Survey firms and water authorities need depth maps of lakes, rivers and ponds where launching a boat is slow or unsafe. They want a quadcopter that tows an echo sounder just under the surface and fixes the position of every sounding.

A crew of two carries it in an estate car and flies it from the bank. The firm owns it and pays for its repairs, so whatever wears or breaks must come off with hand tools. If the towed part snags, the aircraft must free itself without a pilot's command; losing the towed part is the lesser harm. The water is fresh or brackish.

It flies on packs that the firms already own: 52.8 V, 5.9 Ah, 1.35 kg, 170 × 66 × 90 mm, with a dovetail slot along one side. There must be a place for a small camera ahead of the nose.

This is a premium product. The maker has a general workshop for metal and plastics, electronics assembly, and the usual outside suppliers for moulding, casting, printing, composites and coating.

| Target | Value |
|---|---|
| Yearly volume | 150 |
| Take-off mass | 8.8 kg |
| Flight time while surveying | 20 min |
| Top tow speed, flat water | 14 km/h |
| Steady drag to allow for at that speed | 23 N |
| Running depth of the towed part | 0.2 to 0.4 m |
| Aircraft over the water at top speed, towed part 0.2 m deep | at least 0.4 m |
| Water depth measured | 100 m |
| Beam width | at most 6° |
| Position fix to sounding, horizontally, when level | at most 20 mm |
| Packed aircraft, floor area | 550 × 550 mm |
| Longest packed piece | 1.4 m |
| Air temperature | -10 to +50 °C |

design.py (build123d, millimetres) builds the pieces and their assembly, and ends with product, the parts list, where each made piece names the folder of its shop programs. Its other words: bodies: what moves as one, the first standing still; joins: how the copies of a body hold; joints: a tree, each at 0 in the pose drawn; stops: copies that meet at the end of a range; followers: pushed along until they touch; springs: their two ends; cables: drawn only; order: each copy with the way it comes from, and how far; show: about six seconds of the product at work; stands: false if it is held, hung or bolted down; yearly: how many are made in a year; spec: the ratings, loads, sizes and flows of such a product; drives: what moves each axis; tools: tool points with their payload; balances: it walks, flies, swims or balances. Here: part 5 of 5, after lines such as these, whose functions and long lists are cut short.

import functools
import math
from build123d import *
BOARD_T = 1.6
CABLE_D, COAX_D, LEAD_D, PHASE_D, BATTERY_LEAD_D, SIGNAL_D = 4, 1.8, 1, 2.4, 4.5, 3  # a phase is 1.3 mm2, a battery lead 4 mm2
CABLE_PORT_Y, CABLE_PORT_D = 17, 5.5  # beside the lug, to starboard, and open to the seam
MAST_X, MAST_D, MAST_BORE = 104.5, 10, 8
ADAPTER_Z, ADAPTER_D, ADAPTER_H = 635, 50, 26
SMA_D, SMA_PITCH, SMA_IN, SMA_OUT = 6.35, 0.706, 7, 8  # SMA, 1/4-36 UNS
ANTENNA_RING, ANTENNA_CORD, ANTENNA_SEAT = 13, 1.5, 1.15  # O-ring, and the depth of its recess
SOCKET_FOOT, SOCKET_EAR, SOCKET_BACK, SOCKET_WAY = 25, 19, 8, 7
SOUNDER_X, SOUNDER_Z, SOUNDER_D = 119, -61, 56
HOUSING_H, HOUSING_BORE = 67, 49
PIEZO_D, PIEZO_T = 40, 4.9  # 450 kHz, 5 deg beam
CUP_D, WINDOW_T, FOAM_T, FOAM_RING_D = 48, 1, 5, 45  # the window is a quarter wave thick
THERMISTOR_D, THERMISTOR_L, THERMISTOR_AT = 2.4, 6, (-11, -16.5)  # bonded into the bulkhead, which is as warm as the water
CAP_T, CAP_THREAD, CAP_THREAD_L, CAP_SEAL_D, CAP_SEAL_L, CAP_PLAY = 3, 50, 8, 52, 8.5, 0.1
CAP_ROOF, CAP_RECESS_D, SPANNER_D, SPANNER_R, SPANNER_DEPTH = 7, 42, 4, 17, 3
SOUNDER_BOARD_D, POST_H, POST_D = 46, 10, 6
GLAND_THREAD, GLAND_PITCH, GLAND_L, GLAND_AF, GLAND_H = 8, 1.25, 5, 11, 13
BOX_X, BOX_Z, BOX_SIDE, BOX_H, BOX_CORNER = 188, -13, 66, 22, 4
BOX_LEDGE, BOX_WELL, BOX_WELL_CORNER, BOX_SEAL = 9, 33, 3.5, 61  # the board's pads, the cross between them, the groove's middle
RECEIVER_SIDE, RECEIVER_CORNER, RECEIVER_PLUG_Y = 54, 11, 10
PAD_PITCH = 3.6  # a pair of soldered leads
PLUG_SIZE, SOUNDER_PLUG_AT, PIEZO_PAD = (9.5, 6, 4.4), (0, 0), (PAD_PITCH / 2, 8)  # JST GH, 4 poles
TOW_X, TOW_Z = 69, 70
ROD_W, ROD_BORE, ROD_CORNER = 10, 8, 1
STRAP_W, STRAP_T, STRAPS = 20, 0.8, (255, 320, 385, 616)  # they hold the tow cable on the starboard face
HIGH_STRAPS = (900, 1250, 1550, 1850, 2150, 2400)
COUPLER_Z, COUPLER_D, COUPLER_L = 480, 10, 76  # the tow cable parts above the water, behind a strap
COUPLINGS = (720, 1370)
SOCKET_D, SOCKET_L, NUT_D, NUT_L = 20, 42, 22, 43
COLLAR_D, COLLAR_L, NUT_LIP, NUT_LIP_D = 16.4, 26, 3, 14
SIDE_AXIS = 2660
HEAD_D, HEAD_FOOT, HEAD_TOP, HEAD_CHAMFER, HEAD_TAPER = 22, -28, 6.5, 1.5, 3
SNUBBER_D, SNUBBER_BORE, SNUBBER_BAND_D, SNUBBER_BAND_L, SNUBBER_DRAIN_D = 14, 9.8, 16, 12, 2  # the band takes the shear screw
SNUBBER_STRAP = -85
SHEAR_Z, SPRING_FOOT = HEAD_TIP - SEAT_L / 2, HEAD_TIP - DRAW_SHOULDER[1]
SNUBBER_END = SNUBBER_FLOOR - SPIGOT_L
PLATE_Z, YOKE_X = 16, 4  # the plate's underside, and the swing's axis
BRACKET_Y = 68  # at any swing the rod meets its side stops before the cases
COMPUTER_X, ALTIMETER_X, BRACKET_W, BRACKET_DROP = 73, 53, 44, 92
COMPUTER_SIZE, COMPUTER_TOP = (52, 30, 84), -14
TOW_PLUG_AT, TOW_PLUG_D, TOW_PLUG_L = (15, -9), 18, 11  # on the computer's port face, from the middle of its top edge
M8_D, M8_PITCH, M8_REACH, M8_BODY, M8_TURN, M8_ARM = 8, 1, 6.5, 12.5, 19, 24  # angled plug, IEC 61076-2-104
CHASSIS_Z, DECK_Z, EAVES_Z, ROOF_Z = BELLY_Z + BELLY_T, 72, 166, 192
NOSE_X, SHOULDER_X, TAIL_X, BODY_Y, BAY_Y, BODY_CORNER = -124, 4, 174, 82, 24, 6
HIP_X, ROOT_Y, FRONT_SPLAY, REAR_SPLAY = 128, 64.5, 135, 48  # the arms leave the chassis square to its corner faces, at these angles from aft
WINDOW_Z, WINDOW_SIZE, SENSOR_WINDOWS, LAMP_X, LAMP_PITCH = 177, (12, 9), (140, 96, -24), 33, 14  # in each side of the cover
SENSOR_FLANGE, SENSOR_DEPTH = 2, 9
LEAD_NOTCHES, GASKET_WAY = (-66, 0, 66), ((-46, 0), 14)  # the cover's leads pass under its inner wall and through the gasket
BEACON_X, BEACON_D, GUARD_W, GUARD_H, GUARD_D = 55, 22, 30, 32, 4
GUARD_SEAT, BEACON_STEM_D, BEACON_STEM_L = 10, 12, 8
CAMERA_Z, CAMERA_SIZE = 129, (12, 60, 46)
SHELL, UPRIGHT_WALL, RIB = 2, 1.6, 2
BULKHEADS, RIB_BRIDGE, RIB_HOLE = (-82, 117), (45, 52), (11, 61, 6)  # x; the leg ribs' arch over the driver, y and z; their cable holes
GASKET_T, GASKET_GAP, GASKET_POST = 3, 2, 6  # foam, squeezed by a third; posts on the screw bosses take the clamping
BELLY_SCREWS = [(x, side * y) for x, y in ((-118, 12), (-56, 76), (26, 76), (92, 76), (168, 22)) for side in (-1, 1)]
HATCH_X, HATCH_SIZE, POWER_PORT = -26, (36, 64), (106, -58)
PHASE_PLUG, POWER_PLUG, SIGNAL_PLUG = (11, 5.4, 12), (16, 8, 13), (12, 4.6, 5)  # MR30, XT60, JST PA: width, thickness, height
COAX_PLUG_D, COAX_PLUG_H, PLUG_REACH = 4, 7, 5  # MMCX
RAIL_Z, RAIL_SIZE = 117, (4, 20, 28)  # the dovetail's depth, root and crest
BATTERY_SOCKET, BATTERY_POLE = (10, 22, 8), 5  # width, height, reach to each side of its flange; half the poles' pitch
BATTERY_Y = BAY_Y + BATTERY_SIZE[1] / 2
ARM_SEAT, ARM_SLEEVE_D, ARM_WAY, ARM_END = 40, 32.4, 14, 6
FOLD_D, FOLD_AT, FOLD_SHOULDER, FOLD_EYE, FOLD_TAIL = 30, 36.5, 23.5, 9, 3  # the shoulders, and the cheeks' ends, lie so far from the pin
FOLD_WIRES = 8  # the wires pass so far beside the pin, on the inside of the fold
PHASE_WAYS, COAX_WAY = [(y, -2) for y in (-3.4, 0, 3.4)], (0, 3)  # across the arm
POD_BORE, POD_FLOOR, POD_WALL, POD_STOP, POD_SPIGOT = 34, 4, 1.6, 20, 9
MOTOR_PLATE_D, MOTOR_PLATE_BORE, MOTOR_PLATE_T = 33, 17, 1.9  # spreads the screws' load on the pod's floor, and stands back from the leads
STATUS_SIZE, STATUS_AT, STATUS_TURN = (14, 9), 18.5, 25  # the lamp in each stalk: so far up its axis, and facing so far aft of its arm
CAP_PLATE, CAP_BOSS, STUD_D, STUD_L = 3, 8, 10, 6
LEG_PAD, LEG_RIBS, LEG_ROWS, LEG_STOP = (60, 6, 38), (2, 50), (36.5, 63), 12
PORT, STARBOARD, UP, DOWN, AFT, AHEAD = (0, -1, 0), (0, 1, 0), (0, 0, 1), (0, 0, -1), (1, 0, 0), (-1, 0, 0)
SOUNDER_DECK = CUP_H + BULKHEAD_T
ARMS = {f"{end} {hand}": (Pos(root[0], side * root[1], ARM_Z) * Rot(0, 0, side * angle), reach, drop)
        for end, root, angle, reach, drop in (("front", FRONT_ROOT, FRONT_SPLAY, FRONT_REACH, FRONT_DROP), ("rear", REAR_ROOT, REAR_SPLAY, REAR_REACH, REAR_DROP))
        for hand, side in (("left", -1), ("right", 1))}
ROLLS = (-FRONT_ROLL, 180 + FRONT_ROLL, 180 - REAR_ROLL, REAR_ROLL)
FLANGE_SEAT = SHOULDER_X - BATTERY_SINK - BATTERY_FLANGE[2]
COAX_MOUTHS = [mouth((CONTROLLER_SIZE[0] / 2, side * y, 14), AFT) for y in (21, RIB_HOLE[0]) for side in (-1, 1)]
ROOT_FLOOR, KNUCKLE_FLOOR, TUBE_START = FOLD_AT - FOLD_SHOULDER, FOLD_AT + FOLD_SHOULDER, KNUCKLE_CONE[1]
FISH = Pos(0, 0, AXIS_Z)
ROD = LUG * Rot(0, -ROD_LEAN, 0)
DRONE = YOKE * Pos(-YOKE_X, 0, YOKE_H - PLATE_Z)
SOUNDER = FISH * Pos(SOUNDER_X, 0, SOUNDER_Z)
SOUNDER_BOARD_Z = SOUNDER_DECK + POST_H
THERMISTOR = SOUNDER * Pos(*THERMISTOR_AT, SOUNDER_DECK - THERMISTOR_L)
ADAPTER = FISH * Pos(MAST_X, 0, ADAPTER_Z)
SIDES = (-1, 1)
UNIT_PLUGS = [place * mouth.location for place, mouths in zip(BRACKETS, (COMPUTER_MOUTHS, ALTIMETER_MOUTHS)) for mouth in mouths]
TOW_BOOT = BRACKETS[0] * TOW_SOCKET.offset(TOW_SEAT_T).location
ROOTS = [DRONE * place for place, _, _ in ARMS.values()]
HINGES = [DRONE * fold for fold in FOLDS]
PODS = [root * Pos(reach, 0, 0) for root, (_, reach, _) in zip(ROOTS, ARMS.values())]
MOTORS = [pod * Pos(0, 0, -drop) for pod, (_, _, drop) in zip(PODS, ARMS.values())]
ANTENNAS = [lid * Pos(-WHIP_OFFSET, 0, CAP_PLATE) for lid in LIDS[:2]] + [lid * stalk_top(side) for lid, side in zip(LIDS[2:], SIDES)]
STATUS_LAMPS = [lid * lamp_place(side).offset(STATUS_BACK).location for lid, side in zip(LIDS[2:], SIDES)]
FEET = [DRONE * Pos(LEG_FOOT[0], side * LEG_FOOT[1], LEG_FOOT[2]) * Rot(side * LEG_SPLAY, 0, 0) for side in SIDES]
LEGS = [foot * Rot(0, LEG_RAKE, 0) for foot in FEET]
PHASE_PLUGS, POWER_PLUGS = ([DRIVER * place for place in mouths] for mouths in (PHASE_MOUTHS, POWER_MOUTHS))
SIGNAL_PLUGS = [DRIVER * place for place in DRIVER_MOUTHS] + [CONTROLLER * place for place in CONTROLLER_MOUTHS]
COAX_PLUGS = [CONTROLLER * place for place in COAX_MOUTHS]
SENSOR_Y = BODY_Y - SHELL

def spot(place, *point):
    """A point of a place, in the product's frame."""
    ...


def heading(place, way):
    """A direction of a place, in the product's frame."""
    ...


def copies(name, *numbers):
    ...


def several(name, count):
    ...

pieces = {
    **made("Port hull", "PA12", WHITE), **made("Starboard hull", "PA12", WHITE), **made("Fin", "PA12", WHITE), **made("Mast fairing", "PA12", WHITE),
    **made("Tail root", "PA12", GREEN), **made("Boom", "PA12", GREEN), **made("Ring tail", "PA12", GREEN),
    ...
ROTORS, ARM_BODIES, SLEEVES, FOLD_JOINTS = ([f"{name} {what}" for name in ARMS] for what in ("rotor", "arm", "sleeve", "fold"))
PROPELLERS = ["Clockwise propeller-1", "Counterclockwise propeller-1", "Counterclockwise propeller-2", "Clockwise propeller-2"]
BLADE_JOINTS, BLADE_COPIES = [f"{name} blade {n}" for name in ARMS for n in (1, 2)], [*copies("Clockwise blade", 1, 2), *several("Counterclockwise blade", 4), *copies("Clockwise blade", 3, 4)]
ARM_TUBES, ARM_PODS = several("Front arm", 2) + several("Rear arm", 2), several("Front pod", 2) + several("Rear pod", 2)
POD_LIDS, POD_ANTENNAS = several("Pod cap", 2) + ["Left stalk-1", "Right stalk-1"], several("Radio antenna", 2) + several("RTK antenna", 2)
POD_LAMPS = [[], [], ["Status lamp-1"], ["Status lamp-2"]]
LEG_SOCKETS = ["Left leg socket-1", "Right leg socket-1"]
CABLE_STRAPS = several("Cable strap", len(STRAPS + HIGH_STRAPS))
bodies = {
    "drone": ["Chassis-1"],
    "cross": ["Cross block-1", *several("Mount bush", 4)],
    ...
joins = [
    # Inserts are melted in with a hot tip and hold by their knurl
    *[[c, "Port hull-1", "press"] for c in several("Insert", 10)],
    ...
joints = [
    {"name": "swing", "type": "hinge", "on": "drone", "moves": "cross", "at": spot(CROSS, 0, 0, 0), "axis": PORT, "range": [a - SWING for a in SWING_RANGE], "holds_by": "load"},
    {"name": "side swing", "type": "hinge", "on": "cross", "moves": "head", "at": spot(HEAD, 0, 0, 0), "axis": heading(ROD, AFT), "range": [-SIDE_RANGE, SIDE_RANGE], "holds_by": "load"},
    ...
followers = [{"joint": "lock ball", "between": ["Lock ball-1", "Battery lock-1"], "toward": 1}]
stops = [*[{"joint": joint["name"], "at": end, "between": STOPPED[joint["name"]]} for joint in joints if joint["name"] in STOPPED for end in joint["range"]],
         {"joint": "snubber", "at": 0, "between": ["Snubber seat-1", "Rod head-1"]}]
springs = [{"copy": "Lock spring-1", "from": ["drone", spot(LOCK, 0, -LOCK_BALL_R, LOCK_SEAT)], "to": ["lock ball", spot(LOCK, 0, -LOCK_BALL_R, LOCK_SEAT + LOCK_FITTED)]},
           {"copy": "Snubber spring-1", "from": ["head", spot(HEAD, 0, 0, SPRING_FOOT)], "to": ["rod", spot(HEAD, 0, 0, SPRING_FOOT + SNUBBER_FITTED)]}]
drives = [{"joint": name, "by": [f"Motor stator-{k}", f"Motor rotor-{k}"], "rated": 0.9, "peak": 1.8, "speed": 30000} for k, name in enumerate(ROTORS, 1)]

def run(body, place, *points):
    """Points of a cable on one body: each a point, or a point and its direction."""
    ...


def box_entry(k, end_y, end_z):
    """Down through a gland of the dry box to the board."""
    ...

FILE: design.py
def arm_run(k, y, z):
    """Out through an arm's seal, past the pin between the cheeks of its fold, and along the arm."""
    aside = Vector(0, FOLD_WIRES, 0).rotate(Axis.X, ROLLS[k])
    return [*run("drone", ROOTS[k], *[((x, y, z), AFT) for x in (-ARM_SEAT - 2 * ARM_END, -ARM_SEAT, 0)], ((FOLD_AT, y + aside.Y, z + aside.Z), AFT)),
            *run(ARM_BODIES[k], ROOTS[k], ((KNUCKLE_FLOOR, y, z), AFT)), *run(ARM_BODIES[k], PODS[k], ((-POD_STOP, y, z), AFT))]


def tail(plug, height, x=0):
    """Where a lead leaves a plug."""
    return run("drone", plug, ((x, 0, height), UP))[0]


def motor_lead(k, y, z):
    return [tail(PHASE_PLUGS[k], PHASE_PLUG[2], SIDES[k // 2] * y), *arm_run(k, y, z), *run(ARM_BODIES[k], MOTORS[k], ((0, y, POD_FLOOR + MOTOR_PLATE_T), DOWN), ((0, y, 0), DOWN))]


def battery_lead(k, pole):
    side, z = SIDES[k], pole * BATTERY_POLE
    return [*run("drone", DRONE, ((SOCKET_BACK_X, side * BATTERY_Y, RAIL_Z + z), AHEAD), ((HATCH_X - 1 - 3 * pole, side * 42, 104 + z), (0, -side, -1))),
            reverse(tail(POWER_PLUGS[k], POWER_PLUG[2], -side * pole * POWER_PLUG[0] / 4))]


def to_controller(k, *points):
    """A lead that ends in one of the plugs on top of the flight controller."""
    return [*run("drone", DRONE, *points), reverse(tail(SIGNAL_PLUGS[k], SIGNAL_PLUG[2]))]


def through_gasket(y):
    (x, _), _ = GASKET_WAY
    return (x, y, EAVES_Z - GASKET_T / 2), DOWN


def side_leads(k):
    """The sensors and the lamp of one side hang on one bus, from the aftmost to the controller."""
    side, (aft, middle, front), half = SIDES[k], SENSOR_WINDOWS, WINDOW_SIZE[0] / 2 + SENSOR_FLANGE
    y, back, lamp = side * (SENSOR_Y - SENSOR_DEPTH / 2), side * (SENSOR_Y - SENSOR_DEPTH), half + LAMP_PITCH / 2
    return [*[run("drone", DRONE, ((start, y, WINDOW_Z), AHEAD), ((end, y, WINDOW_Z), AHEAD)) for start, end in ((aft - half, middle + half), (middle - half, LAMP_X + lamp))],
            run("drone", DRONE, ((LAMP_X, back, WINDOW_Z), (0, -side, 0)), ((SHOULDER_X, side * LEAD_NOTCHES[-1], NOTCH_Z), AHEAD), ((-12, side * 56, 172), (-1, 0, 0.3)),
                ((front + 4, back, WINDOW_Z), (0, side, 0))),
            to_controller(5 + k, ((front - 4, back, WINDOW_Z), (0, -side, 0)), ((-44, side * 20, 180), (0, -side, 0)), through_gasket(side * 4))]


def boot(k):
    """Where a cable leaves an M8 plug."""
    return run("drone", UNIT_PLUGS[k], ((M8_ARM, 0, M8_TURN - M8_REACH), AFT))[0]


def reverse(point):
    body, at, way = point
    return [body, at, [-v for v in way]]


def antenna_lead(k):
    way, side = SIDES[k // 2], SIDES[k % 2]
    y = COAX_MOUTHS[k].position.Y
    below = [((HATCH_X - 22, y, 56), AHEAD)] if way < 0 else [((x, y, RIB_HOLE[1]), AFT) for x in (*LEG_RIBS, HIP_X - 30)]
    return [tail(COAX_PLUGS[k], COAX_PLUG_H), *run("drone", DRONE, ((HATCH_X - 8, y, DECK_Z - 1), DOWN), *below),
            *arm_run(k, *COAX_WAY), *run(ARM_BODIES[k], ANTENNAS[k], ((0, 0, -STUD_L), UP))]


def lamp_lead(k, pole):
    """From an RTK antenna's stud to the lamp below it."""
    body, lamp = ARM_BODIES[k + 2], STATUS_LAMPS[k]
    beside = Vector(0, pole * 1.5).rotate(Axis.Z, SIDES[k] * (REAR_SPLAY - STATUS_TURN))
    return [*run(body, ANTENNAS[k + 2], ((beside.X, beside.Y, -STUD_L), DOWN)), *run(body, lamp, ((-3, -pole * 1.5, 0), UP))]


BOARD_FACE, SOUNDER_TOP = BOX_LEDGE + BOARD_T, SOUNDER_Z + HOUSING_H + CAP_T
PLUG_MOUTH = (RECEIVER_PLUG_Y + PLUG_SIZE[1] / 2, BOARD_FACE + PLUG_SIZE[2] / 2)
COMPUTER_Y = -BRACKET_Y - COMPUTER_SIZE[1] / 2
SOCKET_BACK_X, NOTCH_Z = FLANGE_SEAT - BATTERY_SOCKET[2], EAVES_Z + 1
ON_ROD, ON_COUPLER, ON_SNUBBER = (ROD_W + CABLE_D) / 2, (ROD_W + COUPLER_D) / 2, (SNUBBER_D + CABLE_D) / 2
OVER_SNUBBER = [(SIDE_AXIS + z, y) for z, y in ((SNUBBER_STRAP + STRAP_W / 2, ON_SNUBBER), (SNUBBER_STRAP - STRAP_W / 2, ON_SNUBBER),
                                                (SHEAR_Z, (SNUBBER_BAND_D + CABLE_D) / 2), (SNUBBER_END, ON_SNUBBER))]
OVER_COUPLINGS = [(z + at, y) for z in COUPLINGS for at, y in ((-50, ON_ROD), (0, NUT_D / 2 + CABLE_D / 2), (SOCKET_L + COLLAR_L + NUT_LIP, NUT_D / 2 + CABLE_D / 2), (120, ON_ROD))]


def down_the_rod(stations):
    return run("rod", ROD, *[((0, y, z), DOWN) for z, y in sorted(stations, reverse=True)])


# Rails. 52.8 V, 70 A at the peak: the two batteries, each switched and fused, by a red and a black lead from each socket to the motor driver;
# three phases through each arm, 25 A at the peak. A data lead from each socket tells the flight controller the pack's cells, temperature and charge.
# 12 V, 1.2 A: the motor driver to the flight controller, with the bus that carries the throttles. The controller feeds the four antennas by coax,
# and the cameras, the beacon and each side's lamp and sensors by a lead each. Every lead unplugs at the driver or at the controller.
# The grey leads are sheathed, with six cores for supply, return and data. Each status lamp takes 3.3 V, 30 mA from the feed of the antenna above it.
# 24 V, 3 A: the motor driver's accessory output to the computer, in one lead with that bus, by which the computer sets the height.
# 12 V, 1 A, fused in the computer: to the altimeter, and by the orange tow cable (12 V, return, RS-232 both ways) to the receiver board.
# The receiver board passes 12 V, 0.2 A and RS-232 to the sounder board, and makes 3.3 V, 0.25 A for itself and, up the coax, for the antenna.
# The sounder board makes its own 3.3 V, drives the piezo disc by two leads and reads the thermistor by two more. There is no stop button: the pilot overrides by radio,
# and on a snag the shear screw parts and the tow plug tips off its magnet; the towfish is given up to save the carrier.
# The tow cable is strapped to the outside of the rod, and comes off it before the rod is taken apart.
cables = [
    {"d": CABLE_D, "finish": "#e0782a rubber", "through": [
        *run("drone", TOW_BOOT, ((0, TOW_PLUG_D, TOW_PLUG_L / 2), (0, 1, 0))),
        *run("drone", DRONE, ((COMPUTER_X + 12, COMPUTER_Y - 23, -95), DOWN), ((COMPUTER_X - 4, COMPUTER_Y, -148), (-0.6, 1, 0)), ((50, -30, -124), (-0.3, 1, 0.5))),
        *run("rod", ROD, ((16, 5, SIDE_AXIS + HEAD_FOOT - 12), (-0.7, 0.6, -0.4))),
        *down_the_rod([*OVER_SNUBBER, *[(z, ON_ROD) for z in (HIGH_STRAPS[-1] + STRAP_W, *HIGH_STRAPS, STRAPS[-1])], *OVER_COUPLINGS, (COUPLER_Z + COUPLER_L / 2, ON_COUPLER)])]},
    {"d": CABLE_D, "finish": "#e0782a rubber", "through": [
        *down_the_rod([(COUPLER_Z - COUPLER_L / 2, ON_COUPLER), *[(z, ON_ROD) for z in (*STRAPS[:-1], 130)]]), *run("rod", ROD, ((0, 21, 30), (0, 0.1, -1))),
        *run("towfish", FISH, ((TOW_X, CABLE_PORT_Y, 66), DOWN), ((TOW_X, CABLE_PORT_Y, 58), DOWN), ((TOW_X + 18, 20, 40), AFT), ((140, 19, 40), AFT),
             ((160, 10, 49), (0.6, -1, 0.15))),
        *box_entry(0, *PLUG_MOUTH)]},
    {"d": CABLE_D, "finish": "grey rubber", "through": [
        *run("towfish", SOUNDER, ((*SOUNDER_PLUG_AT, SOUNDER_BOARD_Z + BOARD_T + PLUG_SIZE[2]), UP), ((0, 0, HOUSING_H - CAP_ROOF), UP), ((0, 0, HOUSING_H + CAP_T + GLAND_H), UP)),
        *run("towfish", FISH, ((SOUNDER_X + 18, -6, 39), (1, -0.3, 0.2)), ((BOX_X - 16, -14, 49), AFT)),
        *box_entry(1, *PLUG_MOUTH)]},
    {"d": COAX_D, "finish": "#c98f5a plastic", "through": [
        *run("towfish", ADAPTER, ((0, 0, ADAPTER_H - ANTENNA_SEAT - SMA_IN), DOWN)),
        *run("towfish", FISH, ((MAST_X, 0, SOCKET_FOOT), DOWN), ((MAST_X + 3, -9, SOUNDER_TOP + 6), (0.5, -1, 0)), ((SOUNDER_X + 10, -18, SOUNDER_TOP + 10), (1, 0, 0.4)),
             ((BOX_X - 10, -17, 42), AFT), ((BOX_X + 6, -12, 44), (1, 0.5, 0))),
        *box_entry(2, PLUG_MOUTH[0], BOARD_FACE + COAX_D)]},
    *[{"d": LEAD_D, "finish": colour, "through": run("towfish", SOUNDER, ((0, side * 0.8, WINDOW_T + PIEZO_T), UP), ((0, side * 0.8, SOUNDER_DECK), UP), ((side * PIEZO_PAD[0], PIEZO_PAD[1], SOUNDER_BOARD_Z), UP))}
      for side, colour in ((1, "red plastic"), (-1, "black plastic"))],
    *[{"d": LEAD_D, "finish": "white plastic", "through": run("towfish", THERMISTOR, ((side * THERMISTOR_D / 4, 0, THERMISTOR_L), UP), ((side * PAD_PITCH / 2, 0, THERMISTOR_L + POST_H), UP))}
      for side in SIDES],
    {"d": CABLE_D, "finish": "black rubber", "through": [
        tail(SIGNAL_PLUGS[1], SIGNAL_PLUG[2]),
        *run("drone", DRONE, ((POWER_PORT[0] - 20, POWER_PORT[1] + 2, 50), AFT),
             ((*POWER_PORT, CHASSIS_Z + 2), DOWN), ((*POWER_PORT, PLATE_Z), DOWN)), reverse(boot(0))]},
    {"d": CABLE_D, "finish": "black rubber", "through": [boot(1), *run("drone", DRONE, ((COMPUTER_X + 38, 0, PLATE_Z), STARBOARD), ((COMPUTER_X + 32, BRACKET_Y - 4, PLATE_Z - 4), (-0.6, 1, -0.2))), reverse(boot(2))]},
    *[{"d": PHASE_D, "finish": "black rubber", "through": motor_lead(k, *way)} for k in range(len(ARMS)) for way in PHASE_WAYS],
    *[{"d": COAX_D, "finish": "#c98f5a plastic", "through": antenna_lead(k)} for k in range(len(ARMS))],
    *[{"d": LEAD_D, "finish": colour, "through": lamp_lead(k, pole)} for k in range(2) for pole, colour in ((1, "red plastic"), (-1, "black plastic"))],
    {"d": CABLE_D, "finish": "grey rubber", "through": [tail(SIGNAL_PLUGS[2], SIGNAL_PLUG[2]), reverse(tail(SIGNAL_PLUGS[0], SIGNAL_PLUG[2]))]},
    *[{"d": SIGNAL_D, "finish": "grey rubber", "through": lead} for lead in (
        *[to_controller(3 + k, ((SOCKET_BACK_X, side * BATTERY_Y, RAIL_Z), AHEAD), ((-44, side * 44, RAIL_Z + 6), (-1, -side, 0))) for k, side in enumerate(SIDES)],
        *side_leads(0), *side_leads(1),
        to_controller(7, ((BEACON_X, 0, ROOF_Z - BEACON_STEM_L), DOWN), ((BEACON_X - 16, 0, NOTCH_Z + 4), AHEAD), ((SHOULDER_X, 0, NOTCH_Z), AHEAD), ((-32, 0, 178), AHEAD), through_gasket(0)),
        to_controller(8, ((NOSE_X + UPRIGHT_WALL + CAMERA_SIZE[0], 0, CAMERA_Z), AFT)))],
    *[{"d": BATTERY_LEAD_D, "finish": colour, "through": battery_lead(k, pole)} for k, side in enumerate(SIDES) for pole, colour in ((side, "red rubber"), (-side, "black rubber"))],
]


def put(what, way=None, travel=40, place=FISH):
    step = {"put": [f"{what}-1"] if isinstance(what, str) and what[0] != "@" else [what] if isinstance(what, str) else what}
    return {**step, "from": heading(place, way), "travel": travel} if way else step


def poured(name):
    return {"put": copies(name), "in_place": "poured"}


def wound(*straps):
    return {"put": list(straps), "in_place": "wound"}


def group(name, *steps):
    return {"group": name, "steps": list(steps)}


def pinned(bolt, nut, way, place):
    """A hinge's screw and lock nut."""
    return [put([bolt], way, 45, place), put([nut], [-v for v in way], 15, place)]


def bushed(bushes, sleeve, way, place):
    """A hinge's two bushes and its sleeve."""
    return [put(bushes[:1], way, 10, place), put(bushes[1:], [-v for v in way], 10, place), put(sleeve, way, 30, place)]


def arm_group(k):
    """An arm with its fold, pod, motor, antenna and propeller."""
    root, hinge, n = ROOTS[k], HINGES[k], k + 1
    return [group(f"lid {n}", put([POD_LIDS[k]]), put([POD_ANTENNAS[k]], UP, 10, ANTENNAS[k]), *[put([c], UP, 12, STATUS_LAMPS[k - 2]) for c in POD_LAMPS[k]]),
            group(f"arm {n}", put(copies("Arm root", n)), put(copies("Arm knuckle", n), AFT, 40, root), put(copies("Fold pin", n), UP, 35, hinge),
                  put(copies("Arm ring", n), AFT, 45, root), put(copies("Clock pin", n, n + 4), UP, 10, hinge),
                  put([ARM_TUBES[k]], AFT, 35, root), put(copies("Arm collar", n), AFT, 320, root), put([ARM_PODS[k]], AFT, 35, root),
                  put([f"Motor stator-{n}", f"Motor rotor-{n}"], DOWN, 10, root), put(copies("Motor plate", n), UP, 55, root),
                  put(copies("Motor screw", *range(4 * k + 1, 4 * k + 5)), UP, 60, root),
                  put(f"@lid {n}", UP, 15, root), put(copies("Pod screw", n), AFT, 25, root),
                  put([PROPELLERS[k], *BLADE_COPIES[2 * k:2 * n]], DOWN, 25, root), put(copies("Propeller screw", 2 * n - 1, 2 * n), DOWN, 20, root))]


def leg_group(k):
    foot, n = FEET[k], k + 1
    return group(f"leg {n}", put(copies("Skid", n)), put(copies("Skid tee", n), AFT, 230, foot), put(copies("Skid cap", 2 * n - 1), AHEAD, 50, foot),
                 put(copies("Skid cap", 2 * n), AFT, 50, foot), put(copies("Leg tube", n), UP, 35, LEGS[k]), put(copies("Leg button", n), UP, 80, LEGS[k]))


def leg_fitted(k):
    """A leg's socket is screwed on, and the leg plugs into it."""
    out, numbers = (PORT, STARBOARD)[k], range(4 * k + 1, 4 * k + 5)
    return [put([LEG_SOCKETS[k]], out, 20), put(copies("Leg washer", *numbers), out, 5), put(copies("Leg screw", *numbers), out, 15), put(f"@leg {k + 1}", DOWN, 55, LEGS[k])]


def plugged(name, places, *numbers):
    return [put(copies(name, n), UP, PLUG_REACH + 1, places[n - 1]) for n in numbers]


order = [
    group("sounder board", put("Sounder board"), put(copies("Board plug", 3), UP, 10)),
    group("cap", put("Sounder cap"), put("Cap seal", DOWN, 20), put(copies("Cable gland", 3), UP, 10)),
    group("sounder", put("Sounder housing"), put("Thermistor", DOWN, 20), put("Foam backing", DOWN, 15), put("Foam ring", DOWN, 15), put("Piezo disc", DOWN, 15),
          poured("Acoustic window"), put(several("Board spacer", 2), UP, 60), put("@sounder board", UP, 50), put(several("Sounder screw", 2), UP, 60),
          put("@cap", UP, 20), put("Clamp liner", UP, 60), put("Sounder clamp", UP, 60)),
    group("receiver board", put("Receiver board"), put(copies("Board plug", 1, 2), PORT, 10)),
    group("receiver", put("Dry box"), put([*copies("Cable gland", 1, 2), "Coax gland-1"], UP, 10), put("@receiver board", PORT, 20), put(several("Board screw", 4), PORT, 25),
          put("Lid seal", PORT, 10), put("Box lid", PORT, 10), put(several("Lid screw", 4), PORT, 15)),
    group("mast", put("Mast tube"), put(copies("Mast fairing", 2), DOWN, 370), put("Mast fairing", DOWN, 200), put("Antenna adapter", UP, 25), put("Antenna jack", UP, 15), put("Antenna seal", UP, 15), put("Antenna", UP, 15)),
    group("lug", put("Tow lug"), *bushed(several("Bush", 2), "Pivot sleeve", PORT, FISH)),
    group("spine", put("Spine"), put("@lug", PORT), put(several("Lug screw", 2), STARBOARD, 15), put(copies("Ballast", 1), PORT), put(copies("Ballast", 2), PORT),
          put("Keel weight", STARBOARD), put(several("Ballast washer", 2), PORT, 10), put(several("Ballast bolt", 2), PORT, 45),
          put("@sounder", PORT, 60), put(copies("Clamp screw", 3, 4), PORT, 30), put("@receiver", PORT), put(several("Box screw", 4), STARBOARD, 15),
          put("Mast socket", PORT), put("@mast", UP), put(copies("Clamp screw", 1, 2), PORT, 30)),
    group("tail", put("Boom core"), put("Tail root", AHEAD, 60), put("Boom", AFT, 150), put("Ring tail", AFT, 30)),
    group("starboard half", put("Starboard hull"), put(copies("Fin", 2), STARBOARD, 20), put(copies("Fin screw", 2), PORT, 15), poured("Starboard float")),
    group("towfish", put("Port hull"), put(several("Insert", 10), STARBOARD, 15), put(copies("Fin", 1), PORT, 20), put(copies("Fin screw", 1), STARBOARD, 15), poured("Port float"), put("@spine", STARBOARD, 80), put("@tail", STARBOARD, 40),
          put("@starboard half", STARBOARD, 60),
          put(several("Hull screw", 10), STARBOARD, 45)),
    group("lower rod", put("Lower rod"), put("Rod plug", DOWN, 25, ROD), put(copies("Rod cheek", 1), PORT, 10), put(copies("Rod cheek", 2), STARBOARD, 10),
          *[step for k in (2, 3) for step in pinned(f"Fork screw-{k}", f"Fork nut-{k}", STARBOARD, ROD)],
          put(copies("Coupling socket", 1), UP, 30, ROD), put(copies("Coupling ring", 1), UP, 15, ROD)),
    *[group(name.lower(), put(name), put(copies("Guide pin", k), AFT, 15, ROD)) for k, name in enumerate(("Middle rod", "Upper rod"), 1)],
    group("rod", put("@lower rod"), put("@middle rod", UP, 30, ROD), put(copies("Coupling collar", 1), UP, 650, ROD), put(copies("Coupling nut", 1), UP, 650, ROD),
          put(copies("Coupling socket", 2), UP, 30, ROD), put(copies("Coupling ring", 2), UP, 15, ROD), put("@upper rod", UP, 30, ROD),
          put(copies("Coupling collar", 2), UP, 1260, ROD), put(copies("Coupling nut", 2), UP, 1260, ROD), put("Rod spigot", UP, 45, ROD), put("Snubber tube", UP, 25, ROD)),

    group("head", put("Rod head"), put("Key pin", AHEAD, 15, ROD), put("Snubber seat", DOWN, 10, ROD), put("Snubber spring", DOWN, 10, ROD), put("Draw screw", DOWN, 85, ROD)),
    group("cross", put("Cross block"), *bushed(copies("Mount bush", 1, 2), "Side sleeve", AHEAD, ROD), *bushed(copies("Mount bush", 3, 4), "Swing sleeve", PORT, ROD),
          put("@head", DOWN, 25, ROD), *pinned("Side screw-1", "Hinge nut-1", AHEAD, ROD), put("Yoke", UP, 25, DRONE), *pinned("Swing screw-1", "Hinge nut-2", PORT, ROD)),
    group("computer", put(copies("Bracket", 1)), put("Computer", PORT, 10), put(copies("Unit screw", 1, 2, 3, 4), STARBOARD, 10), put("Tow seat", PORT, 10)),
    group("altimeter", put(copies("Bracket", 2)), put("Altimeter", STARBOARD, 10), put(copies("Unit screw", 5, 6, 7, 8), PORT, 10)),
    group("mount", put("Mount plate"), put("@cross", DOWN, 10, DRONE), put(several("Yoke screw", 2), UP, 15, DRONE), put("@computer", DOWN, 10, DRONE), put("@altimeter", DOWN, 10, DRONE),
          put(several("Bracket screw", 4), UP, 15, DRONE), put(several("Bracket nut", 4), DOWN, 6, DRONE)),
    *[step for k in range(len(ARMS)) for step in arm_group(k)], leg_group(0), leg_group(1),
    group("belly", put("Belly plate"), put("Grommet", UP, 10, DRONE), put("Driver pad", UP, 5, DRONE), put("Heat bridge", UP, 5, DRONE), put("Bridge washer", DOWN, 5, DRONE),
          put("Bridge screw", DOWN, 10, DRONE), put("Bridge pad", UP, 5, DRONE), put("Belly gasket", UP, 50, DRONE)),
    group("nose", put("Nose shell"), put(several("Battery socket", 2), AFT, 15, DRONE), put(several("Socket screw", 4), AFT, 15, DRONE), put("Nose camera", AFT, 10, DRONE)),
    group("cover", put("Top cover"), put([*copies("Side sensor", 1, 2, 3), "Side lamp-1"], STARBOARD, 10), put([*copies("Side sensor", 4, 5, 6), "Side lamp-2"], PORT, 10),
          put("Beacon", UP, 10, DRONE), put("Beacon guard", UP, 15, DRONE)),
    put("Chassis"), put(several("Mount insert", 4), DOWN, 10, DRONE), put(copies("Leg insert", 1, 2, 3, 4), PORT, 10), put(copies("Leg insert", 5, 6, 7, 8), STARBOARD, 10),
    put("Flight controller", UP, 10, DRONE), put(several("Controller screw", 4), DOWN, 50, DRONE),
    put("Deck gasket", UP, 30, DRONE), put("@nose", UP, 35, DRONE), put("Battery wall", UP, 10, DRONE), put(several("Deck screw", 8), DOWN, 55, DRONE), put("Lock insert", AFT, 10, DRONE),
    *[step for k, root in enumerate(ROOTS, 1) for step in (put(f"@arm {k}", AFT, 50, root), put(copies("Arm seal", k), AHEAD, 8, root))],
    # The driver and the controller are plugged up while the belly plate and the cover are off.
    group("driver", put("Motor driver"), *plugged("Phase plug", PHASE_PLUGS, 1, 2, 3, 4)), put("@driver", DOWN, 25, DRONE), put(several("Driver screw", 4), DOWN, 30, DRONE),
    *plugged("Power plug", POWER_PLUGS, 1, 2), *plugged("Coax plug", COAX_PLUGS, 1, 2, 3, 4), *plugged("Signal plug", SIGNAL_PLUGS, *range(1, len(SIGNAL_PLUGS) + 1)),
    put("@belly", DOWN, 50, DRONE), put(several("Belly screw", len(BELLY_SCREWS)), DOWN, 15, DRONE),
    put("Nose gasket", UP, 10, DRONE), put("@cover", UP, 10, DRONE), put(several("Cover screw", 8), UP, 40, DRONE),
    put("Gimbal bracket", AHEAD, 10, DRONE), put(several("Gimbal screw", 2), AHEAD, 15, DRONE),
    put(several("Mount spacer", 4), DOWN, 10, DRONE), put("@mount", DOWN, 30, DRONE), put(several("Mount screw", 4), DOWN, 25, DRONE),
    *leg_fitted(0), *leg_fitted(1),
    put(several("Battery", 2), AFT, 180, DRONE), put("Lock spring", AFT, 15, DRONE), put("Lock ball", AFT, 10, DRONE),
    put("Battery lock", AFT, 10, DRONE), put("Lock screw", AFT, 25, DRONE),
    put("@rod", DOWN, 160, ROD), put("Shear screw", AFT, 10, ROD), put("Tow plug", PORT, 12), put(several("Unit plug", 3), AFT, 10, DRONE),
    put("@towfish", DOWN, 20, ROD), *pinned("Fork screw-1", "Fork nut-1", PORT, ROD), put("Cable coupler", STARBOARD, 10), wound("Coupler strap-1", "Snubber strap-1", *CABLE_STRAPS),
]


def flight(second, swing, side):
    spin = {name: 1080 * second * (-1 if propeller.startswith("Clockwise") else 1) for name, propeller in zip(ROTORS, PROPELLERS)}
    return {"move": {"swing": swing, "tow hinge": swing, "side swing": side, **spin}, "seconds": 1, "steady": True}


product = {
    "name": "Drone-towed echo sounder () under its carrier quadcopter",
    "yearly": 150,
    "pieces": pieces, "bodies": bodies, "joins": joins, "joints": joints, "stops": stops, "followers": followers, "springs": springs, "drives": drives, "cables": cables, "order": order,
    "tools": [{"on": "Sounder housing-1", "at": spot(SOUNDER, 0, 0, 0), "payload_kg": 0}],
    "balances": True, "stands": False,  # it flies, and the towfish hangs in the water
    "show": [flight(k, *pose) for k, pose in enumerate([(-14, 0), (40, 0), (4, 0), (0, 16), (0, -16), (0, 0)], 1)],
    "spec": {"grams": 8800, "volts": 52.8, "loads": [{"on": "Port hull-1", "newtons": 23, "way": AFT, "at": spot(FISH, 0, 0, 0)}]},
}
